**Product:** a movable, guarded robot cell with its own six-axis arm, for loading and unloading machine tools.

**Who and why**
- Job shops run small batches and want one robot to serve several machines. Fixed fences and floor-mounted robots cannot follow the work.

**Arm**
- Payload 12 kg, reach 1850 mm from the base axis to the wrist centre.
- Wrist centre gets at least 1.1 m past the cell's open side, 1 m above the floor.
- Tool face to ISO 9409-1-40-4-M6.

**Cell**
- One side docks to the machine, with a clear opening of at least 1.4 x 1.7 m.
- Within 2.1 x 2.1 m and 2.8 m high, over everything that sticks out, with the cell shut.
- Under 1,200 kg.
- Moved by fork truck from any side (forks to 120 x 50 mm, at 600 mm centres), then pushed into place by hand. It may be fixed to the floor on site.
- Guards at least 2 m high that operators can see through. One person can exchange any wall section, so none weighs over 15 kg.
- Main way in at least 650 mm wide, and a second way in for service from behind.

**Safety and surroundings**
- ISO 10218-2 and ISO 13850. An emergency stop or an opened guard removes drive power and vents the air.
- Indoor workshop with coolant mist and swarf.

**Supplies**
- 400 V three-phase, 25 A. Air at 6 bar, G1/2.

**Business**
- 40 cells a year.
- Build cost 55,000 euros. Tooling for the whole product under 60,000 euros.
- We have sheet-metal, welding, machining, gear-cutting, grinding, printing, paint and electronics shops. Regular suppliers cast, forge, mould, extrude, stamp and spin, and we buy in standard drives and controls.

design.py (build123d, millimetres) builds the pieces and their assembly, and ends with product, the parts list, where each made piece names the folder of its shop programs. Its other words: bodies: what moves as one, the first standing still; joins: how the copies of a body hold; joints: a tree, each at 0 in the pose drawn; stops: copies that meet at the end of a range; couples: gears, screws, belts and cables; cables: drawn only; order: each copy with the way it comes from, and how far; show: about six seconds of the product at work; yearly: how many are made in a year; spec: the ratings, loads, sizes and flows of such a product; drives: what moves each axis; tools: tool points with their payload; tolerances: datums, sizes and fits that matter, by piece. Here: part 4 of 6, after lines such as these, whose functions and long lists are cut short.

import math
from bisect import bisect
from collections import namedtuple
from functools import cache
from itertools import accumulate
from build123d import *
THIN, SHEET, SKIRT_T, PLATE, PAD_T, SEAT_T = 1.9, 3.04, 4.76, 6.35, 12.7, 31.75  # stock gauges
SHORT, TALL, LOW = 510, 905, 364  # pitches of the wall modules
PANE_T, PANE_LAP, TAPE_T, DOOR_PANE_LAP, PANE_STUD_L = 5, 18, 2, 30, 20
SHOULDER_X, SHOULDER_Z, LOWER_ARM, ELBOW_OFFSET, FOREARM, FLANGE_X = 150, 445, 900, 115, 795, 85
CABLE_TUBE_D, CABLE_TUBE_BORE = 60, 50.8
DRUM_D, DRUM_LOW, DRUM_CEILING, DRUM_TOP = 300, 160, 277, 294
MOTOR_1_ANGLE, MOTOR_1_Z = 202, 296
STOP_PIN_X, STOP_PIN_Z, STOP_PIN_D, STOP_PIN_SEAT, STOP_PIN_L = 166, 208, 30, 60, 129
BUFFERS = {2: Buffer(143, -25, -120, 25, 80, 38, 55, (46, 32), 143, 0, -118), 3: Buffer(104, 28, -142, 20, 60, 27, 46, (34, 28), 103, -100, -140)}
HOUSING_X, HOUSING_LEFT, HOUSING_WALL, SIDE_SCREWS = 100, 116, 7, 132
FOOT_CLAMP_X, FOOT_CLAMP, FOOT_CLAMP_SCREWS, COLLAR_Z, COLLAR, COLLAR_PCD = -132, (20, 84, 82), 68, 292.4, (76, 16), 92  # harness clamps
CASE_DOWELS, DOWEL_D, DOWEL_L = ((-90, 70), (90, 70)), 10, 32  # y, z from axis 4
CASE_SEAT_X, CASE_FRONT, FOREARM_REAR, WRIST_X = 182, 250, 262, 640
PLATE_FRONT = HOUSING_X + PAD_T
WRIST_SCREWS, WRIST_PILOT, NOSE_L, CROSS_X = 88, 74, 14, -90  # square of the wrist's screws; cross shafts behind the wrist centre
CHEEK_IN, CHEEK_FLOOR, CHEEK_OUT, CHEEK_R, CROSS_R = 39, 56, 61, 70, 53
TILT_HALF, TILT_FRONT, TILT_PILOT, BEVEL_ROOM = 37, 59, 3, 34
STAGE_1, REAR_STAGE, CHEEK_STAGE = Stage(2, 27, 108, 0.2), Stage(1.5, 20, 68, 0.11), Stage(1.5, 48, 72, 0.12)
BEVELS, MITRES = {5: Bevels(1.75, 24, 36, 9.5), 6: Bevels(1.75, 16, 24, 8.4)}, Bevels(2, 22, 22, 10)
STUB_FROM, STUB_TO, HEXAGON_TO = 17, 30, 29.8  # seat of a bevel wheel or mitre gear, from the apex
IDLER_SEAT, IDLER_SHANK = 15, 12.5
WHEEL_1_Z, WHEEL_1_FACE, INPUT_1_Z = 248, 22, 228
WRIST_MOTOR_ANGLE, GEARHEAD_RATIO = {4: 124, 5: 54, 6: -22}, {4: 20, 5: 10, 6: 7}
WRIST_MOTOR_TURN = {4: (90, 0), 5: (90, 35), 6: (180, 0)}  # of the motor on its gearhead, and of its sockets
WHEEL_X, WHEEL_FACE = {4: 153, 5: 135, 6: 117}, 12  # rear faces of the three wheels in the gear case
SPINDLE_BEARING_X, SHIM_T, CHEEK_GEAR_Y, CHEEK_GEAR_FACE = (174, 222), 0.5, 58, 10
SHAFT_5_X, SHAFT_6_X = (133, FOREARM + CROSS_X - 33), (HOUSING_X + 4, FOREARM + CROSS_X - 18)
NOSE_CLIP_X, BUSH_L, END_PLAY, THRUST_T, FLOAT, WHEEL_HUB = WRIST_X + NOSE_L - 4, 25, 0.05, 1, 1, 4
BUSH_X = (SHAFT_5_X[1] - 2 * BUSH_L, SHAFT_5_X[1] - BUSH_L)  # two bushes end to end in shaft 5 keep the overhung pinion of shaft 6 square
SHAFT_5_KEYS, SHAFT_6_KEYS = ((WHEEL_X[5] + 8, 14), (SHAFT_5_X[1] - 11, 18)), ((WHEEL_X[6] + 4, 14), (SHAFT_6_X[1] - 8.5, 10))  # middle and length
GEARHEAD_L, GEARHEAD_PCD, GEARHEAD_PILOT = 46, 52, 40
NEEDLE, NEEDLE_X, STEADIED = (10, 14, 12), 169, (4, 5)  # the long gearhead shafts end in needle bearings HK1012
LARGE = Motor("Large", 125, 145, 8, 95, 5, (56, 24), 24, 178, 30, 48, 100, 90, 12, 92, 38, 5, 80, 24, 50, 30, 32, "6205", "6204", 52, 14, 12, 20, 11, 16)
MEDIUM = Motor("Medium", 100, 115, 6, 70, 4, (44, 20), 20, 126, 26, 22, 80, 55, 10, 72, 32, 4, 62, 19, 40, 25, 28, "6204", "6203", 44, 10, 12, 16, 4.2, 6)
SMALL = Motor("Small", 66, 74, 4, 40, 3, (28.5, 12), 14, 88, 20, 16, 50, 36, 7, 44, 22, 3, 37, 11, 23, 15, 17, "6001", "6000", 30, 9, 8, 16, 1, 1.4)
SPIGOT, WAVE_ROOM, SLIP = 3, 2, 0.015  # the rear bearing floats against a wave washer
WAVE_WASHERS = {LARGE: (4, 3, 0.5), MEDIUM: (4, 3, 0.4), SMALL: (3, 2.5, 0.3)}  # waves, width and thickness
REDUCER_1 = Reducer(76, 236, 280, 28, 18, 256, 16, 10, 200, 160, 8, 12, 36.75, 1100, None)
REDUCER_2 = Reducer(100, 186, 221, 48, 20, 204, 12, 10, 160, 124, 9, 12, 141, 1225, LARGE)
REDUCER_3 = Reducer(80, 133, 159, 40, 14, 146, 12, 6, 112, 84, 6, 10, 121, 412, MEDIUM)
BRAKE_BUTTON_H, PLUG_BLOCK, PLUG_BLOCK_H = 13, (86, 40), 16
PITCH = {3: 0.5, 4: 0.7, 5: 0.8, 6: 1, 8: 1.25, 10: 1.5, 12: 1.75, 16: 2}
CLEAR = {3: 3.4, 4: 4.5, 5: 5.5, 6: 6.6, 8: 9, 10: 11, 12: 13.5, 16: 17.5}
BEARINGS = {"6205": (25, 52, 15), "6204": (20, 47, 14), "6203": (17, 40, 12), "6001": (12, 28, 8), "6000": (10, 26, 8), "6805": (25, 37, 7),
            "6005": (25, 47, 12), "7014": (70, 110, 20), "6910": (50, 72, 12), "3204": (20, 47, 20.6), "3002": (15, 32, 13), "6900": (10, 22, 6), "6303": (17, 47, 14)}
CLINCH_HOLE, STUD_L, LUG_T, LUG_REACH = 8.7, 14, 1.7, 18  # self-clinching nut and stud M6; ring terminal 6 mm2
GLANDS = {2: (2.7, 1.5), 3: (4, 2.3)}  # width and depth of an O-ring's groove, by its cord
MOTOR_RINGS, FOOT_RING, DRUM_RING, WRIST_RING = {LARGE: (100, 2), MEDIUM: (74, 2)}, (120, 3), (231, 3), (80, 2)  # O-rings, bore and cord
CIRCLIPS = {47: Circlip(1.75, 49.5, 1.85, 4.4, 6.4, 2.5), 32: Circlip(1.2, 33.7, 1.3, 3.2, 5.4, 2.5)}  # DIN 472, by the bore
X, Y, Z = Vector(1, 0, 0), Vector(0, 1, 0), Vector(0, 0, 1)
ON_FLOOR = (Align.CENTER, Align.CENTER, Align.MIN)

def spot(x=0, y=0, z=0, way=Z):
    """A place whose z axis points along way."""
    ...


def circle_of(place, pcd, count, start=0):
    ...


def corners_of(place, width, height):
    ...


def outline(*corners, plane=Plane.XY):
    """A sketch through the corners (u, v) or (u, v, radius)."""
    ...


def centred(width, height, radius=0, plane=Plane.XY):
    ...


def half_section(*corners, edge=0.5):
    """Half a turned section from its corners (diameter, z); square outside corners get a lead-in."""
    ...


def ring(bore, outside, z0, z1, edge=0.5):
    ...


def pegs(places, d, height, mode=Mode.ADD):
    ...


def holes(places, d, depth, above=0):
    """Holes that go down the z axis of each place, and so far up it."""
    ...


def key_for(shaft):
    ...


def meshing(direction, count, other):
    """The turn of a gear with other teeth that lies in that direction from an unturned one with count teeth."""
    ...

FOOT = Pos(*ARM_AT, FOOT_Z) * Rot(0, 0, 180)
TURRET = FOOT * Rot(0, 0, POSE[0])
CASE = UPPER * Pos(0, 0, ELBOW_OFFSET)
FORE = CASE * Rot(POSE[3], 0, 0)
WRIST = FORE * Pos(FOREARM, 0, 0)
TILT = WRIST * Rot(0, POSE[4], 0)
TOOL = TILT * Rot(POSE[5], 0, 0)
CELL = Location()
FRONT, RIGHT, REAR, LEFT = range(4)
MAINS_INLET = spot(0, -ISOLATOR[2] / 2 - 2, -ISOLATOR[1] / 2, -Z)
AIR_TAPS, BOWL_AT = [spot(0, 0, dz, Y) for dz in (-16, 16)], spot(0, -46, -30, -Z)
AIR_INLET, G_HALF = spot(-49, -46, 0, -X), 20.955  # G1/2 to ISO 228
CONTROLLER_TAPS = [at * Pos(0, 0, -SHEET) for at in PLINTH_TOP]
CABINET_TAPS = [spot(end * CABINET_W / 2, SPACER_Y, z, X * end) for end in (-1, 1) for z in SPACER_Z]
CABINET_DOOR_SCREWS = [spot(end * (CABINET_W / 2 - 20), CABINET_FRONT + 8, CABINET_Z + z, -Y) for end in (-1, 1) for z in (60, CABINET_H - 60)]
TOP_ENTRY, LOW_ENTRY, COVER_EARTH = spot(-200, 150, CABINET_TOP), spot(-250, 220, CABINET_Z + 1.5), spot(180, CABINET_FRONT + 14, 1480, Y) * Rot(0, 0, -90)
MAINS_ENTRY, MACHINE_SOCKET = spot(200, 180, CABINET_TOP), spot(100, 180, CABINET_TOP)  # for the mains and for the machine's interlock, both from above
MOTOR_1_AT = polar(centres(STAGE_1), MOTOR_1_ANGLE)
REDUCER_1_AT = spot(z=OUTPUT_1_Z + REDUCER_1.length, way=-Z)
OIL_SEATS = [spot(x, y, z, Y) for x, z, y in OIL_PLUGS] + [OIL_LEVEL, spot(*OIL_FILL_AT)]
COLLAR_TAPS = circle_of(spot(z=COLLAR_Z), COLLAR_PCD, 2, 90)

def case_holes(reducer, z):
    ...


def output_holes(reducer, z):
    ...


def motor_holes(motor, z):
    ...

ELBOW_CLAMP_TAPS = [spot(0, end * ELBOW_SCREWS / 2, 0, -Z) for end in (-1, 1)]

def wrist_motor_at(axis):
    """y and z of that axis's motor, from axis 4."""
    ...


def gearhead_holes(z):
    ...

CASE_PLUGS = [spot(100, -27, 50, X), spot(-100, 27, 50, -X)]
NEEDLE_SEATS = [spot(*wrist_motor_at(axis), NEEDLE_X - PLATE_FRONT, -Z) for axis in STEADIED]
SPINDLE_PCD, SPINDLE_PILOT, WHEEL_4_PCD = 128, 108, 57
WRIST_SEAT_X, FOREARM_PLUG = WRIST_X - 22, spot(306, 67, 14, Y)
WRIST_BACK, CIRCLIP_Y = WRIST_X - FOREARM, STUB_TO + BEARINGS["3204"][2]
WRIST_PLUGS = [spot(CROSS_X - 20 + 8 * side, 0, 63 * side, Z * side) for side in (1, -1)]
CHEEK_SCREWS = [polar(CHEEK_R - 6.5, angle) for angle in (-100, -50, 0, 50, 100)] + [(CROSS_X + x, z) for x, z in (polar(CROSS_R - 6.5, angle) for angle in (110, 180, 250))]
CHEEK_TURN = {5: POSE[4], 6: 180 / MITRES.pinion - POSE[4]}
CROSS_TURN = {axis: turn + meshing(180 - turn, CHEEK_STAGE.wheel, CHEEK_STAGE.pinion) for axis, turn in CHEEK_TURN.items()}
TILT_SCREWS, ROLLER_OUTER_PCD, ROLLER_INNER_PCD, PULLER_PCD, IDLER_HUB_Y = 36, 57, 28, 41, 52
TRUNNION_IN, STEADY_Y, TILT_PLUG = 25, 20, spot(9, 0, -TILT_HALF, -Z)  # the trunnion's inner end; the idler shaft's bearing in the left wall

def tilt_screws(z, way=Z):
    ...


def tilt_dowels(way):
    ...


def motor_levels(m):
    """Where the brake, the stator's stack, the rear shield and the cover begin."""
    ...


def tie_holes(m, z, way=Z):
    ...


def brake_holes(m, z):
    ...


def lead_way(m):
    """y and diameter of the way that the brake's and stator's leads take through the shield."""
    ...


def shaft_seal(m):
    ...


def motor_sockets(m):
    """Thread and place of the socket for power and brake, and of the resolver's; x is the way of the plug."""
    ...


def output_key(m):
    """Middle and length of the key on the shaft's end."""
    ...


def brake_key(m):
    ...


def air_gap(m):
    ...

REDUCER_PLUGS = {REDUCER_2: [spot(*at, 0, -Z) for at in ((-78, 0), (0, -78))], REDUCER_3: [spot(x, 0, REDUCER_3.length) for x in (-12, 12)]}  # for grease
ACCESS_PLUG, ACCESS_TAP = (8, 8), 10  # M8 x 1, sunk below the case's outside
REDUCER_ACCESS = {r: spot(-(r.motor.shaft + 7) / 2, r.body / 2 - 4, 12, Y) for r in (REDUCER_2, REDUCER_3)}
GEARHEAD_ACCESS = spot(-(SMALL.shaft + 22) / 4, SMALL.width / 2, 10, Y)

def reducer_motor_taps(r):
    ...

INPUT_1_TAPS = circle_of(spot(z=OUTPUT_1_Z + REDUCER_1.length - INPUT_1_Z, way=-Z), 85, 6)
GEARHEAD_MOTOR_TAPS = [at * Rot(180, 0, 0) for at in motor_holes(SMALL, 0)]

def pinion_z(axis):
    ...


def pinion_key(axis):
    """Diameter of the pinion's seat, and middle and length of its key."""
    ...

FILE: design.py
@cache
def make_lock_nut():
    with BuildPart() as nut:  # ISO 7040 M6
        with BuildSketch():
            RegularPolygon(5, 6, major_radius=False)
        extrude(amount=5.2)
        Cylinder(4.7, 7, align=ON_FLOOR)
        holes([spot(z=7)], 6, 7)
    return nut.part


@cache
def make_clinch_nut():
    with BuildPart() as nut:
        revolve(half_section((6, -0.9), (CLINCH_HOLE, -0.9), (CLINCH_HOLE, 0), (11, 0), (11, 4), (6, 4), edge=0))
    return nut.part


@cache
def make_stud(length):
    with BuildPart() as stud:
        revolve(half_section((0, 0), (6, 0), (6, length - 0.6), (4.8, length), (0, length), edge=0))
    return stud.part


@cache
def make_earth_lug():
    """The wire leaves along x."""
    with BuildPart() as lug:
        extrude(outline((-5, -5, 5), (5, -5), (10, -2), (10, 2), (5, 5), (-5, 5, 5)), LUG_T)
        pegs([spot(LUG_REACH - 9, 0, 2.8, X)], 5.5, 9)
        holes([spot(z=LUG_T)], 6.4, LUG_T)
    return lug.part


@cache
def make_washer(bore, outside, thickness):
    with BuildPart() as washer:
        revolve(ring(bore, outside, 0, thickness, 0))
    return washer.part


@cache
def make_dowel(d=DOWEL_D, length=DOWEL_L):
    with BuildPart() as dowel:
        revolve(ring(0, d, 0, length, d / 10))
    return dowel.part


@cache
def make_o_ring(bore, cord):
    with BuildPart() as o_ring:
        Torus((bore + cord) / 2, cord / 2)
    return o_ring.part


@cache
def make_grommet(hole, panel, *cables):
    """Sits in a panel that lies under z = 0."""
    rim, lip = hole + (7 if hole > 30 else 4), 2.2
    with BuildPart() as grommet:
        revolve(half_section((0, -panel - lip), (rim, -panel - lip), (rim, -panel), (hole, -panel), (hole, 0), (rim, 0), (rim, lip), (0, lip), edge=0))
        for x, y, d in cables:
            holes([spot(x, y, lip)], d, panel + 2 * lip)
    return grommet.part


def ring_split(name):
    bore, outside, _ = BEARINGS[name]
    return bore + 0.32 * (outside - bore)


def ball_track(name, play):
    """Where the balls run in the inner ring"""
    d, middle = ring_split(name) + play, BEARINGS[name][2] / 2
    return [(d, middle - 1.5), (d - 2, middle - 1), (d - 2, middle + 1), (d, middle + 1.5)]


@cache
def make_inner_ring(name):
    bore, _, width = BEARINGS[name]
    with BuildPart() as inner:
        revolve(half_section((bore, 0), (ring_split(name), 0), *ball_track(name, 0), (ring_split(name), width), (bore, width)))
    return inner.part


@cache
def make_outer_ring(name):
    """With the balls and seals."""
    _, outside, width = BEARINGS[name]
    with BuildPart() as outer:
        revolve(half_section((outside, 0), (outside, width), (ring_split(name) + 0.6, width), *ball_track(name, 0.6)[::-1], (ring_split(name) + 0.6, 0)))
    return outer.part


@cache
def make_seal(bore, outside, width):
    r, room = bore / 2, (outside - bore) / 2
    case = [(0.93, 0), (1, 0.1), (1, 0.9), (0.93, 1), (0.76, 1), (0.72, 0.95), (0.72, 0.28)]
    lip = [(0.3, 0.28), (0.25, 0.42), (0.3, 0.56), (0.3, 0.76), (0.36, 0.8), (0.36, 0.88), (0.3, 0.95), (0.23, 0.95), (0, 0.72), (0.205, 0.28), (0.22, 0)]
    with BuildPart() as seal:
        with BuildSketch(Plane.XZ):
            add(outline(*[(r + a * room, b * width) for a, b in case], *[(r + a * width, b * width) for a, b in lip]))
            with Locations((r + 0.34 * width, 0.66 * width)):
                Circle(0.07 * width)  # garter spring
        revolve(axis=Axis.Z)
    return seal.part


@cache
def make_key(width, height, length):
    with BuildPart() as key:
        extrude(centred(length, width, width / 2), height)
        chamfer(key.edges().filter_by(Plane.XY), 0.3 if width > 5 else 0.2)
    return key.part


@cache
def make_circlip(bore):
    """Drawn sprung into its groove."""
    thickness, groove, _, width, lug, hole = CIRCLIPS[bore]
    outer, gap = groove / 2, 7
    reach, side = outer - lug + hole, gap / 2 + hole
    turn = math.asin(side / reach)
    with BuildPart() as clip:
        with BuildSketch() as flat:
            Circle(outer + width)
            with Locations((0, -0.2 * width)):
                Circle(outer - 0.8 * width, mode=Mode.SUBTRACT)
            with Locations(Rot(0, 0, math.degrees(turn)) * Pos(-gap / 4, -outer)):
                Rectangle(2 * hole + gap / 2, 2 * lug)
            mirror(about=Plane.YZ)
            Circle(outer, mode=Mode.INTERSECT)
            Rectangle(gap, 2 * outer, align=(Align.CENTER, Align.MAX), mode=Mode.SUBTRACT)
            fillet(flat.vertices(), 0.2 * width)
            with Locations(*[(x, -reach * math.cos(turn)) for x in (-side, side)]):
                Circle(hole / 2, mode=Mode.SUBTRACT)  # for the pliers
        extrude(amount=thickness)
    return clip.part


@cache
def make_plug_block():
    with BuildPart() as plugs:
        extrude(centred(*PLUG_BLOCK, 4), PLUG_BLOCK_H)
        holes([spot(end * (PLUG_BLOCK[0] / 2 - 5), 0, PLUG_BLOCK_H) for end in (-1, 1)], CLEAR[3], PLUG_BLOCK_H)
    return plugs.part


# ================================================================ parts list
PIECES, PLACES, BODIES, JOINS, JOINTS, COUPLES, DRIVES, STOPS, CABLES = {}, {}, {"frame": []}, [], [], [], [], [], []
CELL_PAINT, ARM_PAINT, DARK_PAINT = "#d2cfc4 paint", "#d0d0d0 paint", "#4a4a4c paint"
S235, DC01, IRON, A356, ALLOY = "mild steel S235", "steel DC01", "ductile iron", "aluminium A356", "aluminium 6061-T6"
GEAR_STEEL, SHAFT_STEEL = "case-hardening steel 16MnCr5", "alloy steel 42CrMo4"
POST_NAMES = ("Front right post", "Rear right post", "Rear left post", "Front left post")
MIDDLE_NAMES = {RIGHT: "Control post", REAR: "Rear middle post", LEFT: "Left middle post"}
MODULE_NAMES = {SHORT: "Short", TALL: "Tall", LOW: "Low"}


def made(material, finish, *names):
    for name in names:
        PIECES[name] = {"folder": name.lower().replace(" ", "_"), "material": material, "finish": finish}


def bought(what, material, *parts):
    """Each part of the unit is (name, finish, grams) or (name, finish, grams, threads)."""
    for name, finish, grams, *threads in parts:
        PIECES[name] = {"bought": what, "material": material, "finish": finish, "grams": grams, **({"threads": threads[0]} if threads else {})}


def thread(places, d, depth, male=False, pitch=None):
    return [{"male": male, "d": d, "pitch": pitch or PITCH[d], "from": list(at.position), "to": list((at * Pos(0, 0, -depth)).position)} for at in places]


made(S235, CELL_PAINT, "Skirt", "Anchor skirt", "Anchor pad", "Anchor bracket", "Lengthwise rib", "Cross rib", "Front deck", "Rear deck", "Arm seat", "Foot pad", "Castor pad", *POST_NAMES,
     *MIDDLE_NAMES.values(), "Post plate", "Middle plate", "Top rail", "Rail plate", "Door pan", "Rear door pan", "Cabinet bracket")
made(DC01, CELL_PAINT, *(f"{size} {part}" for part in ("module", "glazing frame") for size in MODULE_NAMES.values()), "Door frame", "Lower pane frame", "Upper pane frame",
     "Air recess", "Cable duct", "Cabinet filler")
made(DC01, "#a4a4a2 paint", "Bay hood", "Bay back")
made(S235, "#202020 paint", "Plinth")
made("PC", "clear", *(f"{size} pane" for size in MODULE_NAMES.values()), "Lower door pane", "Upper door pane")
made("foam", "#b8b6ae foam", *(f"{size} tape" for size in MODULE_NAMES.values()), "Lower door tape", "Upper door tape")
made("ABS", "#454547 plastic", "Door sign", "Window plate")
made(ALLOY, "aluminium", "Cabinet spacer")
made(IRON, ARM_PAINT, "Foot", "Turret", "Lower arm")
made(A356, ARM_PAINT, "Arm housing", "Rear cover", "Side cover", "Gear case", "Forearm", "Wrist housing")
made(A356, "#222222 paint", "Connector box")
made(ALLOY, ARM_PAINT, "Motor plate", "Wrist cover", "Tilt housing")
made(S235, ARM_PAINT, "Shoulder hub cover", "Elbow hub cover", "Harness bracket")
made(GEAR_STEEL, "ground steel", "Axis 1 wheel", "Axis 1 pinion", "Axis 4 wheel", "Axis 5 wheel", "Axis 6 wheel", "Wrist pinion", "Tilt wheel", "Idler wheel", "Cross shaft",
     "Axis 4 pinion")
made(SHAFT_STEEL, "bright steel", "Spindle", "Shaft 5", "Shaft 6", "Trunnion", "Idler shaft", "Stop pin")
made(SHAFT_STEEL, "blackened steel", "Tool flange", "Stop dog")
made("steel C45", ARM_PAINT, "Stop plate")
made("steel C45", "bright steel", "Locating sleeve", "Cable tube")
made("silicone", "black rubber", "Button membrane")
made("rubber NBR", "black rubber", "Wrist gasket")
made("FR4", "green", "Brake board", "Measurement board")
for m in (LARGE, MEDIUM, SMALL):
    made(ALLOY, ARM_PAINT, *(f"{m.name} motor {part}" for part in ("flange", "shield", "cover")))
    made("aluminium 6063-T6", ARM_PAINT, f"{m.name} motor housing")
    made(SHAFT_STEEL, "bright steel", f"{m.name} motor shaft")
    iron = 7.4e-3 * math.pi / 4 * m.stack  # grams for a square millimetre of diameter
    bought(f"frameless servo motor {m.stator} x {m.stack}, {m.torque} N m, 400 V", "laminated steel and copper",
           (f"{m.name} stator", "copper", round(iron * (m.stator ** 2 - air_gap(m) ** 2))), (f"{m.name} rotor", "nickel", round(iron * (air_gap(m) ** 2 - m.rotor ** 2))))
    bought(f"spring-applied servo brake {m.holding} N m, 24 V, {m.brake} x {m.brake_l}, bore {m.hub}", "steel",
           (f"{m.name} brake body", "blackened steel", round(0.0035 * m.brake ** 2 * m.brake_l)), (f"{m.name} brake disc", "steel", round(0.006 * m.hub ** 2 * m.brake_l)))
    (waves, width, thickness), outside = WAVE_WASHERS[m], BEARINGS[m.rear][1] - 0.6
    bought(f"wave washer for bearing {m.rear}, {outside} x {outside - 2 * width:.1f} x {thickness}, {waves} waves, free height 3", "spring steel",
           (f"{m.name} wave washer", "blackened steel", round(0.025 * (outside - width) * width * thickness, 1)))
    PIECES[f"{m.name} wave washer"]["flexible"] = True
    bought(f"frameless resolver {m.resolver} x {m.resolver_l}, bore {m.resolver_bore}, 7 V 10 kHz 50 mA", "laminated steel and copper",
           (f"{m.name} resolver stator", "copper", round(0.004 * m.resolver ** 2 * m.resolver_l)),
           (f"{m.name} resolver rotor", "steel", round(0.006 * (m.resolver ** 2 / 4 - m.resolver_bore ** 2) * m.resolver_l)))
for axis, r, grams in ((1, REDUCER_1, (8500, 11000, 1500)), (2, REDUCER_2, (7500, 8500, 400)), (3, REDUCER_3, (3000, 3400, 220))):
    bought(f"cycloidal reducer with main bearings and seals, {r.flange} x {r.length}, {r.ratio} to 1, {r.torque} N m" + (", clamp hub" if r.motor else ""), "hardened steel",
           (f"Reducer {axis} case", "grey steel", grams[0],
            (thread(reducer_motor_taps(r), r.motor.screw, 17.5) + thread([REDUCER_ACCESS[r]], ACCESS_PLUG[0], ACCESS_TAP, pitch=1) if r.motor else [])
            + (thread(REDUCER_PLUGS[r], 12, 17, pitch=1.5) if axis == 2 else [])),
           (f"Reducer {axis} output", "bright steel", grams[1], thread(output_holes(r, r.length), r.out_screw, 26) + (thread(REDUCER_PLUGS[r], 12, 14, pitch=1.5) if axis == 3 else [])),
           (f"Reducer {axis} input", "ground steel", grams[2], [] if r.motor else thread(INPUT_1_TAPS, 6, 16)))
for axis, ratio in GEARHEAD_RATIO.items():
    bought(f"planetary gearbox {SMALL.width} x {GEARHEAD_L}, {ratio} to 1, 30 N m rated, 48 N m peak, 3 arcmin, clamp hub" + (", shaft with hardened pilot" if axis in STEADIED else ""), "steel",
           (f"Gearhead {axis} case", "blackened steel", 620, thread(GEARHEAD_MOTOR_TAPS, 4, 14) + thread(gearhead_holes(GEARHEAD_L), 4, 12)
            + thread([GEARHEAD_ACCESS], ACCESS_PLUG[0], ACCESS_TAP, pitch=1)),
           (f"Gearhead {axis} input", "ground steel", 45), (f"Gearhead {axis} output", "ground steel", 230))
for axis, grams in ((5, (126, 138)), (6, (39, 85))):
    for part, count, weight in zip(("pinion", "wheel"), BEVELS[axis][1:3], grams):
        bought(f"ground straight bevel {part}, module {BEVELS[axis].module}, {count} teeth, paired" + ", hexagon bore" * (part == "wheel"), "hardened steel", (f"Bevel {part} {axis}", "ground steel", weight))
bought(f"ground straight mitre gear, module {MITRES.module}, {MITRES.pinion} teeth, paired, hexagon bore", "hardened steel", ("Mitre gear", "ground steel", 80))
for name, size, grams in (("Wheel shim", "20 x 28", 1.2), ("Mitre shim", "15 x 21", 0.7)):
    bought(f"shim DIN 988 {size} x {SHIM_T}, its thickness chosen for the play", "steel", (name, "bright steel", grams))
bought(f"hardened thrust washer 12 x 18 x {THRUST_T}, its thickness chosen for the play", "hardened steel", ("Thrust washer", "ground steel", 1.1))
bought("bearing spacer ring 25 x 28.5 x 2", "steel", ("Wheel spacer", "bright steel", 2.3))
bought("drawn cup needle bearing HK1012, 10 x 14 x 12", "bearing steel", ("Needle bearing", "bright steel", 4.8))
for name, b in (("Shoulder", BUFFERS[2]), ("Elbow", BUFFERS[3])):
    bought(f"hardened pin ISO 8734 {b.pin} x {b.length}", "hardened steel", (f"{name} buffer pin", "ground steel", round(0.0061 * b.pin ** 2 * b.length)))
    bought(f"polyurethane buffer sleeve {b.pin} x {b.sleeve} x {b.length - b.seat}, 92 Shore A", "polyurethane",
           (f"{name} buffer sleeve", "black rubber", round(0.00094 * (b.sleeve ** 2 - b.pin ** 2) * (b.length - b.seat))))
bought("split cable clamp with rubber inserts, six cables, 20 x 84 x 82", "PA6", ("Foot clamp", "black plastic", 120))
bought("split cable clamp with rubber inserts, two cables, 24 x 84 x 36", "PA6", ("Elbow clamp", "black plastic", 70, thread(ELBOW_CLAMP_TAPS, 6, 16)))
bought("split round cable clamp with rubber inserts, six cables, 76 x 16, with two ears", "PA6", ("Harness collar", "#c8c8c8 plastic", 90))
bought("push-in end bush for a 50.8 mm tube", "PA6", ("Tube bush", "black plastic", 5))
bought("push-in cable bush for a 26 mm hole, 12 long", "PA6", ("Post bush", "black plastic", 2))
bought("sealed bolted crossed roller bearing 20 x 70 x 12, static 8.35 kN", "bearing steel", ("Roller outer ring", "blackened steel", 205), ("Roller inner ring", "ground steel", 85))
bought(f"sintered bronze bush 12 x 18 x {BUSH_L}", "sintered bronze", ("Shaft bush", "bronze", 24))
bought("screw plug DIN 908 M12 x 1.5", "steel", ("Oil plug", "blackened steel", 13.4, thread([CELL], 12, 12, True, 1.5)))
bought("taper screw plug DIN 906 M8 x 1, with sealing coat", "steel", ("Access plug", "blackened steel", 2.6, thread([CELL], *ACCESS_PLUG, True, 1)))
bought("conical rubber damper 40 x 56 with stud M8 x 14", "rubber", ("Damper", "#58585a rubber", 85, thread([CELL], 8, 14, True)))
for name, bore in (("Circlip", 47), ("Trunnion circlip", 32)):
    clip = CIRCLIPS[bore]
    bought(f"bore circlip DIN 472 {bore} x {clip.thickness}, groove {clip.groove} x {clip.slot}", "spring steel", (name, "blackened steel", round(bore * clip.width * clip.thickness / 55, 1)))
    PIECES[name]["flexible"] = True
for name, size in (("Dowel", f"ISO2338 {DOWEL_D}x{DOWEL_L}"), ("Tilt dowel", "ISO2338 6x16"), ("Clinch nut", "CLINCH M6"), ("Earth stud", f"STUD M6x{STUD_L}"),
                   ("Pane stud", f"STUD M6x{PANE_STUD_L}"), ("Lock nut", "ISO7040 M6"), ("Washer", "ISO7089 M10")):
    PIECES[name] = {"bought": size}
bought("bare ring terminal 6 mm2, M6", "copper, tinned", ("Earth lug", "tin", 2.1))
bought("flat sealing ring DIN 7603 12 x 16 x 1.5, copper, for M12", "copper, annealed", ("Sealing ring", "copper", 1.1))
bought(f"precision shim 70 x 80 x {SHIM_T}, its thickness chosen for the preload", "steel", ("Bearing shim", "bright steel", 4.6))
for name, what, grams in (("Hub grommet", "split rubber cable entry for a 40 mm hole, which grips two cables, 3 mm panel", 12),
                          ("Mains grommet", "rubber grommet with strain relief for a 25 mm hole, 25 x 14", 3), ("Recess grommet", "rubber grommet for a 30 mm hole, 30 x 24, 2 mm panel", 4.2),
                          ("Hood grommet", "rubber grommet for a 56 mm hole, 56 x 46, 2 mm panel", 10), ("Top cable entry", "split rubber cable entry for a 56 mm hole, nine cables", 19),
                          ("Lower cable entry", "split rubber cable entry for a 56 mm hole, four cables", 19)):
    bought(what, "rubber", (name, "black rubber", grams))
bought("lithium backup battery 7.2 V 2.6 Ah with fuse and blocking diode as protection, in a screw-on case", "lithium cells", ("Battery", "blue plastic", 45))
bought("harness plug block, 36 poles, 630 V 30 A", "PA6", ("Plug block", "grey plastic", 80))
MOTOR_SOCKET_NAMES = {12: "Socket M12", 16: "Socket M16", 20: "Motor socket M20"}
for name, d, what, grams in (("Socket M12", 12, "angled resolver socket, 8 poles, 30 V 2 A", 35), ("Socket M16", 16, "angled motor socket of size 17, 6 poles, 630 V 14 A", 80),
                             ("Motor socket M20", 20, "angled motor socket of size 23, 6 poles, 630 V 30 A", 150), ("Socket M20", 20, "round signal socket, 26 poles, 60 V 3 A", 80),
                             ("Socket M32", 32, "round mains socket, 5 poles, 500 V 35 A", 220), ("Socket M36", 36, "round power socket, 24 poles, 630 V 30 A", 300)):
    bought(f"{what}, thread M{d} x 1.5, with keyed plug", "brass", (name, "nickel", grams, thread([CELL], d, 6, True, 1.5)))
bought("levelling castor, 100 x 42 wheel, plate 112 x 112, 500 kg", "steel", ("Castor plate", "zinc steel", 900), ("Castor fork", "#d8d6cc paint", 1700), ("Castor wheel", "#3c3c3e plastic", 420))
bought("bridge handle, 120 centres", "PA6", ("Handle", "black plastic", 75))
bought("clip-in recessed pull 210 x 64", "PA6", ("Pull dish", "#77756c plastic", 90), ("Pull grip", "black plastic", 35))
bought("screw-on stop hinge 60 x 68, 120 degrees, 60 kg a pair", "stainless steel", ("Hinge fixed leaf", "stainless steel", 150), ("Hinge moving leaf", "stainless steel", 100))
bought("solenoid guard lock 24 V 8 W, for either hand, spring locked, 2000 N, two channels, with turn bolt, key release and escape lever", "PA6", ("Guard lock", "black plastic", 620),
       ("Lock latch", "zinc steel", 110), ("Escape lever", "red plastic", 12), ("Lock actuator", "zinc steel", 300))
bought("enclosed lockable isolator, three poles, 400 V 25 A", "PC", ("Isolator", "yellow plastic", 300, thread([MAINS_INLET], 32, 6, pitch=1.5)), ("Isolator handle", "red plastic", 25))
bought("teach pendant 24 V with emergency stop and three-position enabling switch", "PC", ("Teach pendant", "#2a2a2a plastic", 1000))
AIR_THREADS = thread(AIR_TAPS, 6, 14)
bought("lockable air shut-off valve G1/2, 10 bar", "aluminium", ("Air shut-off valve", "#e8e8e4 paint", 450, AIR_THREADS + thread([AIR_INLET], G_HALF, 16, pitch=1.814)),
       ("Shut-off knob", "#c0392b plastic", 40))
bought("air filter regulator G1/2 with gauge and drain, 10 bar", "aluminium", ("Filter regulator", "#e8e8e4 paint", 700, AIR_THREADS + thread([BOWL_AT], 36, 12, pitch=1.5)),
       ("Filter bowl", "#b4b4b4 plastic", 160, thread([CELL], 36, 10, True, 1.5)))
bought("safety soft-start and exhaust valve G1/2, two monitored channels of 24 V 2 W, with pressure switch", "aluminium", ("Soft-start valve", "#c8c8c8 paint", 950, AIR_THREADS))
bought("clip-on module clamp G1/2 with two O-rings, 10 bar", "aluminium", ("Air coupling", "#8c8c8c paint", 55))
bought("valve manifold, ten 5/2 valves, 24 V 1 W each, with inlet plate for the G1/2 module clamp", "aluminium", ("Valve manifold", "#d4d4d4 paint", 1300, AIR_THREADS))
bought("six-axis robot controller, 3 x 400 V 6 kVA, with drives, safety contactors, safety-rated limits on axes, space and speed, mode key, main switch and emergency stop", "steel",
       ("Controller", "#f6f4ec paint", 95000, thread(CONTROLLER_TAPS, 6, 14)), ("Controller strip", "#3a3836 paint", 600), ("Controller grip", "#77776f plastic", 60),
       ("Controller stop", "red plastic", 40), ("Controller switch", "#8a4048 plastic", 40), ("Controller key", "white plastic", 20))
bought("steel enclosure 600 x 880 x 260, with rails and a screw-on door", "steel",
       ("Cabinet", DARK_PAINT, 19000, thread(CABINET_TAPS, 10, 20) + thread([at * Pos(0, 0, -10) for at in CABINET_DOOR_SCREWS], 6, 14)
        + thread([MACHINE_SOCKET], 20, 6, pitch=1.5)),
       ("Cabinet door", "#606062 paint", 7500, thread([COVER_EARTH], 6, 12)))
DEVICES = {"Breaker": ("three-pole breaker 400 V 25 A", (54, 90, 75), -60, 0, 380),
           "Power supply": ("power supply 400 V to 24 V 10 A", (60, 125, 125), 60, 0, 950),
           "Safety relay": ("configurable safety relay 24 V, 28 inputs, 12 safe outputs of 2 A, with timers", (68, 100, 115), -170, 1, 420),
           "PLC": ("PLC 24 V, 24 inputs, 16 outputs", (110, 100, 75), -50, 1, 450),
           "Output module": ("output module on the PLC's bus, 16 outputs of 24 V 0.5 A, with its own load supply", (44, 100, 75), 27, 1, 220),
           "Network switch": ("network switch, 8 ports, 24 V", (45, 110, 80), 88, 1, 300),
           "Supply breaker": ("three-pole breaker 400 V 4 A", (54, 90, 75), 130, 0, 350), "Earth terminal": ("earth terminal block, six wires to 10 mm2", (40, 60, 70), 200, 0, 120),
           "Fuse block": ("fuse block 24 V, six ways of 2 A", (36, 90, 100), 150, 1, 160)}  # what, size, x, row, grams
for name, (what, *_, grams) in DEVICES.items():
    bought(f"clip-on {what}", "PC", (name, "yellow plastic" if name == "Safety relay" else "grey plastic", grams))
BUTTON_THREAD = thread([CELL], 22, 14, True, 1.5)
bought("emergency stop button 22 mm, 40 mm head, twist release, 2 NC", "PA6", ("Stop body", "yellow plastic", 14, thread([spot(z=-0.5)], 22, 12.5, True, 1.5)),
       ("Stop head", "red plastic", 14), ("Stop nut", "grey plastic", 4, thread([spot(z=-2)], 22, 6, pitch=1.5)), ("Stop contacts", "grey plastic", 28))
bought("push button 22 mm, momentary, 1 NO, lit 24 V", "PA6", ("Button body", "#d8d8d4 plastic", 40, BUTTON_THREAD), ("Red lens", "#e08890 plastic", 3), ("Blue lens", "#8f88d0 plastic", 3),
       ("Green lens", "#98d0b0 plastic", 3))
bought("ring nut M22 x 1.5", "PA6", ("Ring nut", "grey plastic", 4, thread([spot(z=-SHEET)], 22, 6, pitch=1.5)))
bought("stack light 48 mm, 24 V 6 W, red, amber, green, with sounder", "PC", ("Light pole", "#d8d8d4 plastic", 160, thread([CELL], 22, 16, True, 1.5)), ("Green tier", "#62b85c plastic", 45),
       ("Amber tier", "#f0922e plastic", 45), ("Red tier", "#e03030 plastic", 45), ("Sounder", "#383838 plastic", 60))


# ================================================================ where each copy sits, and the order of assembly
def fit(name, body, *places):
    """Sets copies of a piece on a body, and gives their names."""
    before = len(PLACES.setdefault(name, []))
    PLACES[name] += places
    names = [f"{name}-{before + k + 1}" for k in range(len(places))]
    BODIES.setdefault(body, []).extend(names)
    return names


def toward(place, way=Z):
    return (place * Pos(way)).position - place.position


def rounded(vector):
    return [round(v, 5) for v in vector]


def put(copies, place=None, way=Z, travel=300):
    return [{"put": copies, **({"from": rounded(toward(place, way)), "travel": travel} if place else {})}]


def put_along(copies, place, *moves):
    return [{"put": copies, "path": [rounded(toward(place, move)) for move in moves]}]


def group(name, steps, place=None, way=Z, travel=300):
    return [{"group": name, "steps": steps}, *put([f"@{name}"], place, way, travel)]


def join(kind, first, *others):
    JOINS.extend([first[0], name, kind] for other in others for name in other)


def screws(d, length, body, frame, seats, aside=None, lift=2):
    """One step for each way in; aside gives, for a seat's position, the move that leads to the screw's line."""
    name, ways = f"Screw M{d}x{length}", {}
    PIECES[name] = {"bought": f"ISO4762 M{d}x{length}"}
    for at in seats:
        moves = [toward(frame * at, Z * (length + lift))] + ([toward(frame, aside(at.position))] if aside else [])
        ways.setdefault(tuple(tuple(rounded(move)) for move in moves), []).append(frame * at)
    return [{"put": fit(name, body, *places), "path": [list(move) for move in moves]} for moves, places in ways.items()]


def inward(_):
    return Y * 200


def clinch_nuts(sheet, body, frame, places, out, middle=None):
    """Pressed into a folded sheet from its open side, which lies toward out; in a post they pass its middle."""
    ways = {}
    for at in places:
        lifted = (at * Pos(0, 0, 2)).position
        moves = [lifted - at.position, *([Vector(*middle, lifted.Z) - lifted] if middle else []), out]
        ways.setdefault(tuple(tuple(rounded(toward(frame, move))) for move in moves), []).append(frame * at)
    steps = [{"put": fit("Clinch nut", body, *nuts), "path": [list(move) for move in moves]} for moves, nuts in ways.items()]
    join("press", sheet, *[step["put"] for step in steps])
    return steps


def o_ring(size, body, place, way=Z, travel=20):
    name = "O-ring {}x{}".format(*size)
    PIECES[name] = {"bought": "ORING {}x{}".format(*size)}
    return put(fit(name, body, place), place, way, travel)


def in_gland(face, size):
    """The middle of the groove in that face."""
    return face * Pos(0, 0, -GLANDS[size[1]][1] / 2)


def grommet(name, body, place, sheet):
    copy = fit(name, body, place)
    join("snap", sheet, copy)
    return put(copy, place, Z, 12)


def screw_plugs(body, frame, seats):
    """Each with its sealing ring."""
    return [step for at in seats for name, z in (("Sealing ring", 0), ("Oil plug", 1.5)) for step in put(fit(name, body, frame * at * Pos(0, 0, z)), frame * at, Z, 20)]


def access_plug(body, place):
    return put(fit("Access plug", body, place), place, Z, 20)


def link_dowel(link, body, place):
    dowel = fit("Dowel", body, place * Pos(0, 0, -DOWEL_L / 2))
    join("press", link, dowel)
    return put(dowel, place, Z, 20)


def earth_screw(body, place, length):
    return put(fit("Earth lug", body, place), place, Z, 10) + screws(6, length, body, place, [Pos(0, 0, LUG_T)])


def earth_stud(body, place, sheet):
    """A flush stud, pressed in from the outside, with its lug and nut."""
    stud = fit("Earth stud", body, place * Pos(0, 0, -SHEET))
    join("press", sheet, stud)
    return put(stud, place, -Z, 20) + put(fit("Earth lug", body, place), place, Z, 14) + put(fit("Lock nut", body, place * Pos(0, 0, LUG_T)), place, Z, 14)


def bearing(size, place, housing, housing_body, shaft_body):
    """Both rings, the outer one pressed into its housing; with none, it floats."""
    kinds = {"7014": "angular contact ball bearing", "6910": "ball bearing", "6303": "ball bearing", "3204": "double-row ball bearing", "3002": "double-row ball bearing",
             "6805": "ball bearing with C3 clearance", "6005": "ball bearing with C3 clearance"}
    for part in ("inner", "outer"):
        PIECES[f"Bearing {size} {part}"] = ({"bought": "{} {}, {} x {} x {}".format(kinds[size], size, *BEARINGS[size]), "material": "bearing steel", "finish": "ground steel"}
                                            if size in kinds else {"bought": f"BEARING {size}"})
    inner, outer = fit(f"Bearing {size} inner", shaft_body, place), fit(f"Bearing {size} outer", housing_body, place)
    if housing:
        join("press", housing, outer)
    return inner + outer


def seal(size, place, housing, body):
    name = "Shaft seal {}x{}x{}".format(*size)
    bought("rotary shaft seal {} x {} x {}, type A, nbr".format(*size), "rubber", (name, "black rubber", size[1] * size[2] // 24))
    copy = fit(name, body, place)
    join("press", housing, copy)
    return copy


def key(shaft, body, place, d, z, length, like=None, along=0):
    """Where it has no room to come in from the side, it comes along the shaft."""
    width, height, depth, _ = key_for(like or d)
    name = f"Key {width}x{height}x{length}"
    PIECES[name] = {"bought": f"parallel key DIN6885 A {width} x {height} x {length}, steel C45", "material": "steel C45", "finish": "bright steel"}
    copy = fit(name, body, place * Pos(d / 2 - depth, 0, z) * Rot(0, 90, 0))
    join("press", shaft, copy)
    return put_along(copy, place, X * (depth + 0.1), Z * along) if along else put(copy, place, X, 10)


def hinge(name, on, place, way=Z, moves=None, **more):
    JOINTS.append({"name": name, "type": "hinge", "on": on, "moves": moves or name, "at": rounded(place.position), "axis": rounded(toward(place, way)), **more})


def couple(follows, drive, ratio, follower, driver, unit=False):
    COUPLES.append({"follows": follows, "drive": drive, "ratio": ratio, "between": [follower[0], driver[0]], **({"unit": True} if unit else {})})


def cable(d, finish, *legs):
    """Each leg is (body, frame, corner, corner, ...); the corners are rounded to a little over three diameters."""
    corners = [(body, (frame * Pos(point)).position) for body, frame, *points in legs for point in points]
    ways = [(b[1] - a[1]).normalized() for a, b in zip(corners, corners[1:])]
    through = [(corners[0][0], corners[0][1], ways[0])]
    for (body, point), before, after in zip(corners[1:], ways, ways[1:]):
        run = 3.2 * d * math.tan(math.radians(before.get_angle(after)) / 2)
        through += [(body, point - before * run, before), (body, point + after * run, after)] if run > 0.5 else [(body, point, after)]
    through.append((corners[-1][0], corners[-1][1], ways[-1]))
    CABLES.append({"d": d, "finish": finish, "through": [[body, rounded(point), rounded(way)] for body, point, way in through]})


MOTOR_PARTS, MOTOR_PLUGS = {}, {}


def servo_motor(axis, m, place, body, swivel=0, pinion=()):
    """The steps that build one motor, and those that fit its sockets; its shaft is the body "motor <axis>". A pinion is pressed on while the shaft's rear end can be backed."""
    spins, (brake, stack, shield, cover) = f"motor {axis}", motor_levels(m)
    flange, housing, plate, cap = (fit(f"{m.name} motor {part}", body, place) for part in ("flange", "housing", "shield", "cover"))
    shaft, rotor, stator = fit(f"{m.name} motor shaft", spins, place), fit(f"{m.name} rotor", spins, place), fit(f"{m.name} stator", body, place)
    disc, resolver = fit(f"{m.name} brake disc", spins, place), fit(f"{m.name} resolver rotor", spins, place) + fit(f"{m.name} resolver stator", body, place)
    front = bearing(m.front, place * Pos(0, 0, brake - BEARINGS[m.front][2]), flange, body, spins)
    rear = bearing(m.rear, place * Pos(0, 0, shield - SPIGOT), None, body, spins)
    washer = fit(f"{m.name} wave washer", body, place * Pos(0, 0, shield - SPIGOT + BEARINGS[m.rear][2]))
    join("press", shaft, front[:1], rear[:1], pinion)
    join("glue", shaft, rotor, resolver[:1])
    join("glue", plate, resolver[1:])
    join("glue", housing, stator)
    lengths = {LARGE: (50, 30, 90), MEDIUM: (40, 25, 55), SMALL: (30, 16, 40)}[m]  # screws of the brake, the flange and the cover
    steps = (put(flange) + put(front, place, Z, 60) + put(fit(f"{m.name} brake body", body, place) + disc, place, Z, 60)
             + screws(m.brake_screw, lengths[0], body, place, brake_holes(m, brake + m.brake_l))
             + group(f"rotor {axis}", put(shaft) + key(shaft, spins, place, m.hub, *brake_key(m)) + put(rotor, place, Z, 160) + put(rear, place, Z, 60), place, Z, 160)
             + group(f"stator {axis}", put(housing) + put(stator, place, Z, 160), place, Z, 240)
             + screws(m.tie, lengths[1], body, place, tie_holes(m, m.tie + 1, -Z)) + put(washer, place, Z, 40) + put(plate, place, Z, 60))
    if shaft_seal(m):  # its lip faces the lubricant
        steps += put(seal(shaft_seal(m), place * spot(z=shaft_seal(m)[2] - SPIGOT, way=-Z), flange, body), place, -Z, 70)
        steps += o_ring(MOTOR_RINGS[m], body, in_gland(place * spot(way=-Z), MOTOR_RINGS[m]), Z, 60)
    steps += (key(shaft, spins, place, m.shaft, *output_key(m)) + (put(pinion, place, -Z, 60) if pinion else []) + put(resolver, place, Z, 30) + put(cap, place, Z, 30)
              + screws(m.tie, lengths[2], body, place, tie_holes(m, cover + m.cover - m.tie - 1)))
    MOTOR_PARTS[axis], MOTOR_PLUGS[axis] = (stator + rotor, shaft), [(d, place * at * Rot(0, 0, swivel)) for d, at in motor_sockets(m)]
    hinge(spins, body, place * Pos(0, 0, stack))
    motor_leads(m, place, body)
    return steps, [step for d, at in MOTOR_PLUGS[axis] for step in put(fit(MOTOR_SOCKET_NAMES[d], body, at), at, Z, 20)]


def motor_leads(m, place, body):
    """From stator and brake to the power socket, and from the resolver to its own."""
    (brake, stack, _, cover), way = motor_levels(m), lead_way(m)[0]
    (thick, thin), (power, signal) = {LARGE: (6, 2.4), MEDIUM: (4, 1.6), SMALL: (3, 1.2)}[m], [(at * Pos(0, 0, -6)).position for _, at in motor_sockets(m)]
    inner, outer, reach = way + 0.045 * m.stator, way - 0.055 * m.stator, 0.38 * m.resolver

    def to_power(y, aside):
        return [(0, y, power.Z), (power.X + aside, 0, power.Z), power + X * aside] if m == LARGE else [(0, y, cover + 2), (aside, power.Y - m.socket / 2 + thick / 2 + 1, power.Z)]

    cable(thick, "orange plastic", (body, place, (0, inner, stack + m.stack + m.winding), *to_power(inner, 0)))
    cable(thin, "red plastic", (body, place, (0, -m.brake / 2 + 1, brake + m.brake_l), (0, -m.brake / 2 + 1, brake + m.brake_l + 2 * thin), (0, outer, stack - 2 * thin),
                                *to_power(outer, -(thick + thin) / 2)))
    start = Vector(signal.X, signal.Y).normalized() * reach + Z * cover if m != LARGE else Vector(signal.X, math.sqrt(reach ** 2 - signal.X ** 2), cover)
    cable(thin, "blue plastic", (body, place, start, (start.X, start.Y, signal.Z), *([signal] if m == LARGE else [])))


def geared_motor(axis, r, case_at, output_at, body, turn):
    """The steps that screw a motor on reducer 2 or 3, and those that fit its sockets."""
    place = case_at * Rot(180, 0, 0) * Rot(0, 0, turn)
    gear, output = fit(f"Reducer {axis} input", f"motor {axis}", place * Rot(180, 0, 0)), fit(f"Reducer {axis} output", "lower arm", output_at)
    motor, sockets = servo_motor(axis, r.motor, place, body)
    steps = (put(fit(f"Reducer {axis} case", body, case_at) + output + gear) + group(f"motor {axis}", motor, place, Z, 80)
             + screw_plugs(*((body, case_at) if axis == 2 else ("lower arm", output_at)), REDUCER_PLUGS[r]))
    join("clamp", MOTOR_PARTS[axis][1], gear)
    couple(f"motor {axis}", f"axis {axis}", r.ratio, gear, output, True)
    steps += screws(r.motor.screw, {LARGE: 40, MEDIUM: 35}[r.motor], body, place, motor_holes(r.motor, r.motor.flange))
    return steps + access_plug(body, case_at * REDUCER_ACCESS[r]), sockets


def build_turret():
    turret, under = fit("Turret", "turret", TURRET), TURRET * REDUCER_1_AT
    turn = meshing(MOTOR_1_ANGLE - 90, STAGE_1.pinion, STAGE_1.wheel) - 90
    gear_at = TURRET * Rot(0, 0, turn)
    case, sleeve = fit("Reducer 1 case", "turret", under), fit("Reducer 1 input", "wheel 1", gear_at * REDUCER_1_AT)
    wheel, pin = fit("Axis 1 wheel", "wheel 1", gear_at * Pos(0, 0, INPUT_1_Z)), fit("Stop pin", "turret", TURRET * spot(STOP_PIN_X, 0, STOP_PIN_Z + STOP_PIN_SEAT, -Z))
    reducer = (put(case + sleeve + fit("Reducer 1 output", "frame", FOOT * REDUCER_1_AT))
               + o_ring(DRUM_RING, "turret", under * Pos(0, 0, REDUCER_1.flange_z / 2), -Z, 70) + put(wheel, TURRET, Z, 40)
               + screws(6, 25, "wheel 1", gear_at, circle_of(spot(z=INPUT_1_Z + 14), 85, 6)))
    place = TURRET * spot(*MOTOR_1_AT, MOTOR_1_Z) * Rot(0, 0, -90)
    pinion = fit("Axis 1 pinion", "motor 1", place * Pos(0, 0, WHEEL_1_Z - 1 - MOTOR_1_Z))
    motor, sockets = servo_motor(1, LARGE, place, "turret", pinion=pinion)
    join("press", turret, pin)
    hinge("wheel 1", "turret", TURRET * Pos(0, 0, INPUT_1_Z - 60))
    couple("wheel 1", "axis 1", REDUCER_1.ratio, sleeve, case, True)
    couple("motor 1", "wheel 1", -STAGE_1.wheel / STAGE_1.pinion, pinion, wheel)
    return (put(turret) + put(seal((CABLE_TUBE_D, 80, 8), TURRET * spot(z=DRUM_CEILING + 8, way=-Z), turret, "turret"), TURRET, -Z, 140) + put(pin, TURRET, -Z, 120)
            + screw_plugs("turret", TURRET, OIL_SEATS)
            + put_along(fit("Harness collar", "turret", TURRET * Pos(0, 0, COLLAR_Z)), TURRET, Z * 6, X * -200) + screws(5, 16, "turret", TURRET, [at * Pos(0, 0, 8) for at in COLLAR_TAPS])
            + group("reducer 1", reducer, TURRET, -Z, 160) + screws(10, 35, "turret", under, case_holes(REDUCER_1, REDUCER_1.flange_z + REDUCER_1.flange_t))
            + group("motor 1", motor + sockets, TURRET, Z, 360) + screws(8, 35, "turret", place, motor_holes(LARGE, LARGE.flange)))

def build_wrist():
    housing, tilt = fit("Wrist housing", "forearm", WRIST), fit("Tilt housing", "wrist", TILT)
    steps, pinions, journals = put(housing) + screw_plugs("forearm", WRIST, WRIST_PLUGS), {}, {}
    for axis, side in ((5, 1), (6, -1)):
        body, place, cheek = f"cross shaft {axis}", WRIST * spot(CROSS_X, way=Y * side) * Rot(0, 0, CROSS_TURN[axis]), WRIST * spot(way=Y * side)
        pinions[axis], bevel = fit("Cross shaft", body, place), fit(f"Bevel wheel {axis}", body, place)
        rings = bearing("3204", place * Pos(0, 0, STUB_TO), housing, "forearm", body)
        journals[axis] = bearing("6910", cheek * Pos(0, 0, CHEEK_FLOOR - BEARINGS["6910"][2]), housing, "forearm", "wrist")
        join("press", pinions[axis], rings[:1], bevel)
        hinge(body, "forearm", place * Pos(0, 0, 38), Z * side)
        steps += (put(rings, place, Z, 40) + put(fit("Circlip", "forearm", place * Pos(0, 0, CIRCLIP_Y)), place, Z, 30)
                  + put_along(fit("Wheel shim", body, place * Pos(0, 0, STUB_TO - SHIM_T)), WRIST, Y * -20 * side, X * -120) + put_along(bevel, WRIST, Y * {5: -20, 6: 12}[axis], X * -120)
                  + put(pinions[axis], place, Z, 70) + put(seal((50, 62, 5), cheek * Pos(0, 0, CHEEK_IN), housing, "forearm"), cheek, Z, 40) + put(journals[axis], cheek, Z, 40))
    left, idle, front = TILT * spot(way=Y), WRIST * spot(way=-Y) * Rot(0, 0, CHEEK_TURN[6]), TOOL * spot(way=X)
    wheel, trunnion, dowels = fit("Tilt wheel", "wrist", left), fit("Trunnion", "wrist", idle), fit("Tilt dowel", "wrist", *[left * at * Pos(0, 0, -8) for at in tilt_dowels(Z)])
    shaft, mitre, idler = fit("Idler shaft", "idler", idle), fit("Mitre gear", "idler", idle), fit("Idler wheel", "idler", idle * Pos(0, 0, CHEEK_GEAR_Y))
    main, steady = bearing("3002", idle * Pos(0, 0, STUB_TO), None, "wrist", "idler"), bearing("6900", idle * spot(z=-STEADY_Y, way=-Z), None, "wrist", "idler")
    flange, driven, near = fit("Tool flange", "flange", front), fit("Mitre gear", "flange", front), bearing("6303", front * Pos(0, 0, STUB_TO), None, "wrist", "flange")
    rollers = TILT * spot(TILT_FRONT, way=X)
    rings = fit("Roller outer ring", "wrist", rollers) + fit("Roller inner ring", "flange", front * Pos(0, 0, TILT_FRONT))
    shim = lambda body, place: put(fit("Mitre shim", body, place * Pos(0, 0, STUB_TO - SHIM_T)), place, -Z, 60)
    join("press", wheel, journals[5][:1], dowels)
    join("press", trunnion, tilt, journals[6][:1])
    join("press", shaft, main[:1], steady[:1], mitre, idler)
    join("press", flange, near[:1], driven)
    hinge("idler", "forearm", idle * Pos(0, 0, 36), -Z)
    couple("cross shaft 5", "axis 5", -CHEEK_STAGE.wheel / CHEEK_STAGE.pinion, pinions[5], wheel)
    couple("idler", "axis 6", MITRES.wheel / MITRES.pinion, mitre, driven)  # motor 6 also turns it as far as axis 5 tilts
    couple("cross shaft 6", "idler", -CHEEK_STAGE.wheel / CHEEK_STAGE.pinion, pinions[6], idler)
    cartridge = (put(trunnion) + put(main, idle, -Z, 30) + put(fit("Trunnion circlip", "wrist", idle * Pos(0, 0, STUB_TO - CIRCLIPS[32].thickness)), idle, -Z, 20)
                 + group("idler", put(shaft) + key(shaft, "idler", idle, IDLER_SEAT, IDLER_HUB_Y + 8, 14) + put(idler, idle, Z, 30), idle, Z, 100)
                 + shim("idler", idle) + put(mitre, idle, -Z, 70) + put(steady, idle, -Z, 20))
    steps += (group("tilt housing", put(tilt) + screw_plugs("wrist", TILT, [TILT_PLUG]), WRIST, X, 160) + group("tilt wheel", put(wheel) + put(dowels, left, -Z, 20), left, Z, 50)
              + screws(6, 35, "wrist", left, tilt_screws(CHEEK_GEAR_Y)) + group("trunnion", cartridge, idle, Z, 110)
              + group("tool flange", put(flange) + put(rings, front, -Z, 70) + screws(3, 16, "flange", front, circle_of(spot(z=TILT_FRONT, way=-Z), ROLLER_INNER_PCD, 6))
                      + put(near, front, -Z, 40) + shim("flange", front) + put(driven, front, -Z, 30), front, Z, 90)
              + screws(3, 16, "wrist", rollers, circle_of(spot(z=8.7), ROLLER_OUTER_PCD, 6)))
    for side in (1, -1):
        face = WRIST * spot(0, side * CHEEK_OUT, 0, Y * side)
        steps += put(fit("Wrist gasket", "forearm", face), face, Z, 30) + put(fit("Wrist cover", "forearm", face), face, Z, 30)
        steps += screws(4, 16, "forearm", face, [spot(*at, 7.5) for at in CHEEK_SCREWS])
    return steps + o_ring(WRIST_RING, "forearm", in_gland(WRIST * spot(WRIST_BACK, way=-X), WRIST_RING))


def build_wrist_drives(wheels):
    """The plate with the three gearheads and motors."""
    place, ratio_of_stage = CASE * spot(HOUSING_X, way=X), REAR_STAGE.wheel / REAR_STAGE.pinion
    plate = fit("Motor plate", "arm housing", place)
    dowels = fit("Dowel", "arm housing", *[place * Pos(*at, (PAD_T - DOWEL_L) / 2) for at in CASE_DOWELS])
    join("press", plate, dowels)
    steps = put(plate) + put(dowels, place, Z, 30)
    for axis, ratio in GEARHEAD_RATIO.items():
        body, at, (turn, swivel) = f"gearhead {axis}", place * Pos(*wrist_motor_at(axis), -GEARHEAD_L), WRIST_MOTOR_TURN[axis]
        turned = at * Rot(0, 0, meshing(WRIST_MOTOR_ANGLE[axis], REAR_STAGE.wheel, REAR_STAGE.pinion))
        motor_at = at * Rot(180, 0, 0) * Rot(0, 0, turn)
        sun, carrier = fit(f"Gearhead {axis} input", f"motor {axis}", motor_at * Rot(180, 0, 0)), fit(f"Gearhead {axis} output", body, turned)
        pinion = fit("Axis 4 pinion" if axis == 4 else "Wrist pinion", body, turned * Pos(0, 0, pinion_z(axis)))
        motor, sockets = servo_motor(axis, SMALL, motor_at, "arm housing", swivel)
        drive = (put(fit(f"Gearhead {axis} case", "arm housing", at) + sun + carrier) + key(carrier, body, turned, *pinion_key(axis)) + put(pinion, at, Z, 60)
                 + group(f"motor {axis}", motor, motor_at, Z, 40) + screws(4, 25, "arm housing", motor_at, motor_holes(SMALL, SMALL.flange)) + sockets
                 + access_plug("arm housing", at * GEARHEAD_ACCESS))
        steps += group(f"drive {axis}", drive, place, -Z, 100) + screws(4, 16, "arm housing", at, gearhead_holes(GEARHEAD_L + 8))
        join("clamp", MOTOR_PARTS[axis][1], sun)
        join("press", carrier, pinion)
        hinge(body, "arm housing", at * Pos(0, 0, 36))
        couple(body, "axis 4" if axis == 4 else f"shaft {axis}", -ratio_of_stage, pinion, wheels[axis])
        couple(f"motor {axis}", body, -ratio, sun, carrier, True)
    return steps


def build_forearm():
    along, case_at = FORE * spot(way=X), CASE * spot(PLATE_FRONT, way=X)
    case, tube, spindle = fit("Gear case", "arm housing", case_at), fit("Forearm", "forearm", FORE), fit("Spindle", "forearm", along)
    rear, front = (bearing("7014", along * Pos(0, 0, x), case, "arm housing", "forearm") for x in SPINDLE_BEARING_X)
    needles = fit("Needle bearing", "arm housing", *[case_at * at * Pos(0, 0, -NEEDLE[2]) for at in NEEDLE_SEATS])
    wheels = {axis: fit(f"Axis {axis} wheel", body, along * Pos(0, 0, WHEEL_X[axis])) for axis, body in ((4, "forearm"), (5, "shaft 5"), (6, "shaft 6"))}
    hollow, inner = fit("Shaft 5", "shaft 5", along), fit("Shaft 6", "shaft 6", along)
    near, pilot = bearing("6805", along * Pos(0, 0, WHEEL_X[4]), None, "forearm", "shaft 5"), bearing("6000", along * Pos(0, 0, SHAFT_6_X[0]), None, "arm housing", "shaft 6")
    far = bearing("6005", along * Pos(0, 0, NOSE_CLIP_X - BEARINGS["6005"][2]), tube, "forearm", "shaft 5")
    bushes, spacer = fit("Shaft bush", "shaft 5", *[along * Pos(0, 0, x) for x in BUSH_X]), fit("Wheel spacer", "shaft 5", along * Pos(0, 0, WHEEL_X[5] + WHEEL_FACE + WHEEL_HUB))
    bevels = {axis: fit(f"Bevel pinion {axis}", f"shaft {axis}", along * spot(z=FOREARM + CROSS_X, way=-Z)) for axis in BEVELS}
    wrist = build_wrist()
    for axis, side in ((5, 1), (6, -1)):  # motors 5 and 6 also turn their shafts as far as axis 4 turns
        hinge(f"shaft {axis}", "arm housing", along * Pos(0, 0, WHEEL_X[axis]))
        couple(f"shaft {axis}", f"cross shaft {axis}", side * BEVELS[axis].wheel / BEVELS[axis].pinion, bevels[axis], [f"Bevel wheel {axis}-1"])
    drives = build_wrist_drives(wheels)
    join("press", case, needles)
    join("press", spindle, rear[:1], front[:1])
    join("press", hollow, near[:1], far[:1], bushes, wheels[5], bevels[5])
    join("press", inner, pilot[:1], wheels[6], bevels[6])
    return (put(case) + put(needles, along, -Z, 80) + screw_plugs("arm housing", case_at, CASE_PLUGS) + put(rear, along, -Z, 90) + put(front, along, Z, 40)
            + put(seal((80, 110, 7), along * spot(z=CASE_FRONT - 0.5, way=-Z), case, "arm housing"), along, Z, 20)
            + group("tube", put(tube) + screw_plugs("forearm", FORE, [FOREARM_PLUG]) + put(far, along, Z, 20)
                    + put(fit("Circlip", "forearm", along * Pos(0, 0, NOSE_CLIP_X)), along, Z, 20) + put(spindle, along, -Z, 20)
                    + screws(6, 16, "forearm", along, circle_of(spot(z=CASE_FRONT + 8.5, way=-Z), SPINDLE_PCD, 8))
                    + put(fit("Bearing shim", "forearm", along * Pos(0, 0, SPINDLE_BEARING_X[1] + BEARINGS["7014"][2])), along, -Z, 80), along, Z, 100)
            + put(wheels[4], along, -Z, 80) + screws(5, 25, "forearm", along, circle_of(spot(z=WHEEL_X[4] + 5.5, way=-Z), WHEEL_4_PCD, 6))
            + group("shaft 5", put(hollow) + put(bushes[:1], along, Z, 60) + put(bushes[1:], along, Z, 35) + put(near, along, -Z, 40) + put(spacer, along, -Z, 30)
                    + key(hollow, "shaft 5", along, 25, *SHAFT_5_KEYS[0], 12) + put(wheels[5], along, -Z, 30), along, -Z, 600)
            + key(hollow, "shaft 5", along, 25, *SHAFT_5_KEYS[1], 12, along=30) + put(bevels[5], along, Z, 40)
            + group("shaft 6", put(inner) + key(inner, "shaft 6", along, 12, *SHAFT_6_KEYS[0]) + put(wheels[6], along, -Z, 40) + put(pilot, along, -Z, 20), along, -Z, 620)
            + put(fit("Thrust washer", "shaft 6", along * Pos(0, 0, SHAFT_5_X[1])), along, Z, 30) + key(inner, "shaft 6", along, 12, *SHAFT_6_KEYS[1], along=20) + put(bevels[6], along, Z, 30)
            + group("wrist", wrist, along, Z, 80) + screws(8, 40, "forearm", FORE, corners_of(spot(WRIST_SEAT_X, way=-X), WRIST_SCREWS, WRIST_SCREWS), lambda at: Y * 2 * at.Y)
            + group("wrist drives", drives, along, -Z, 80))
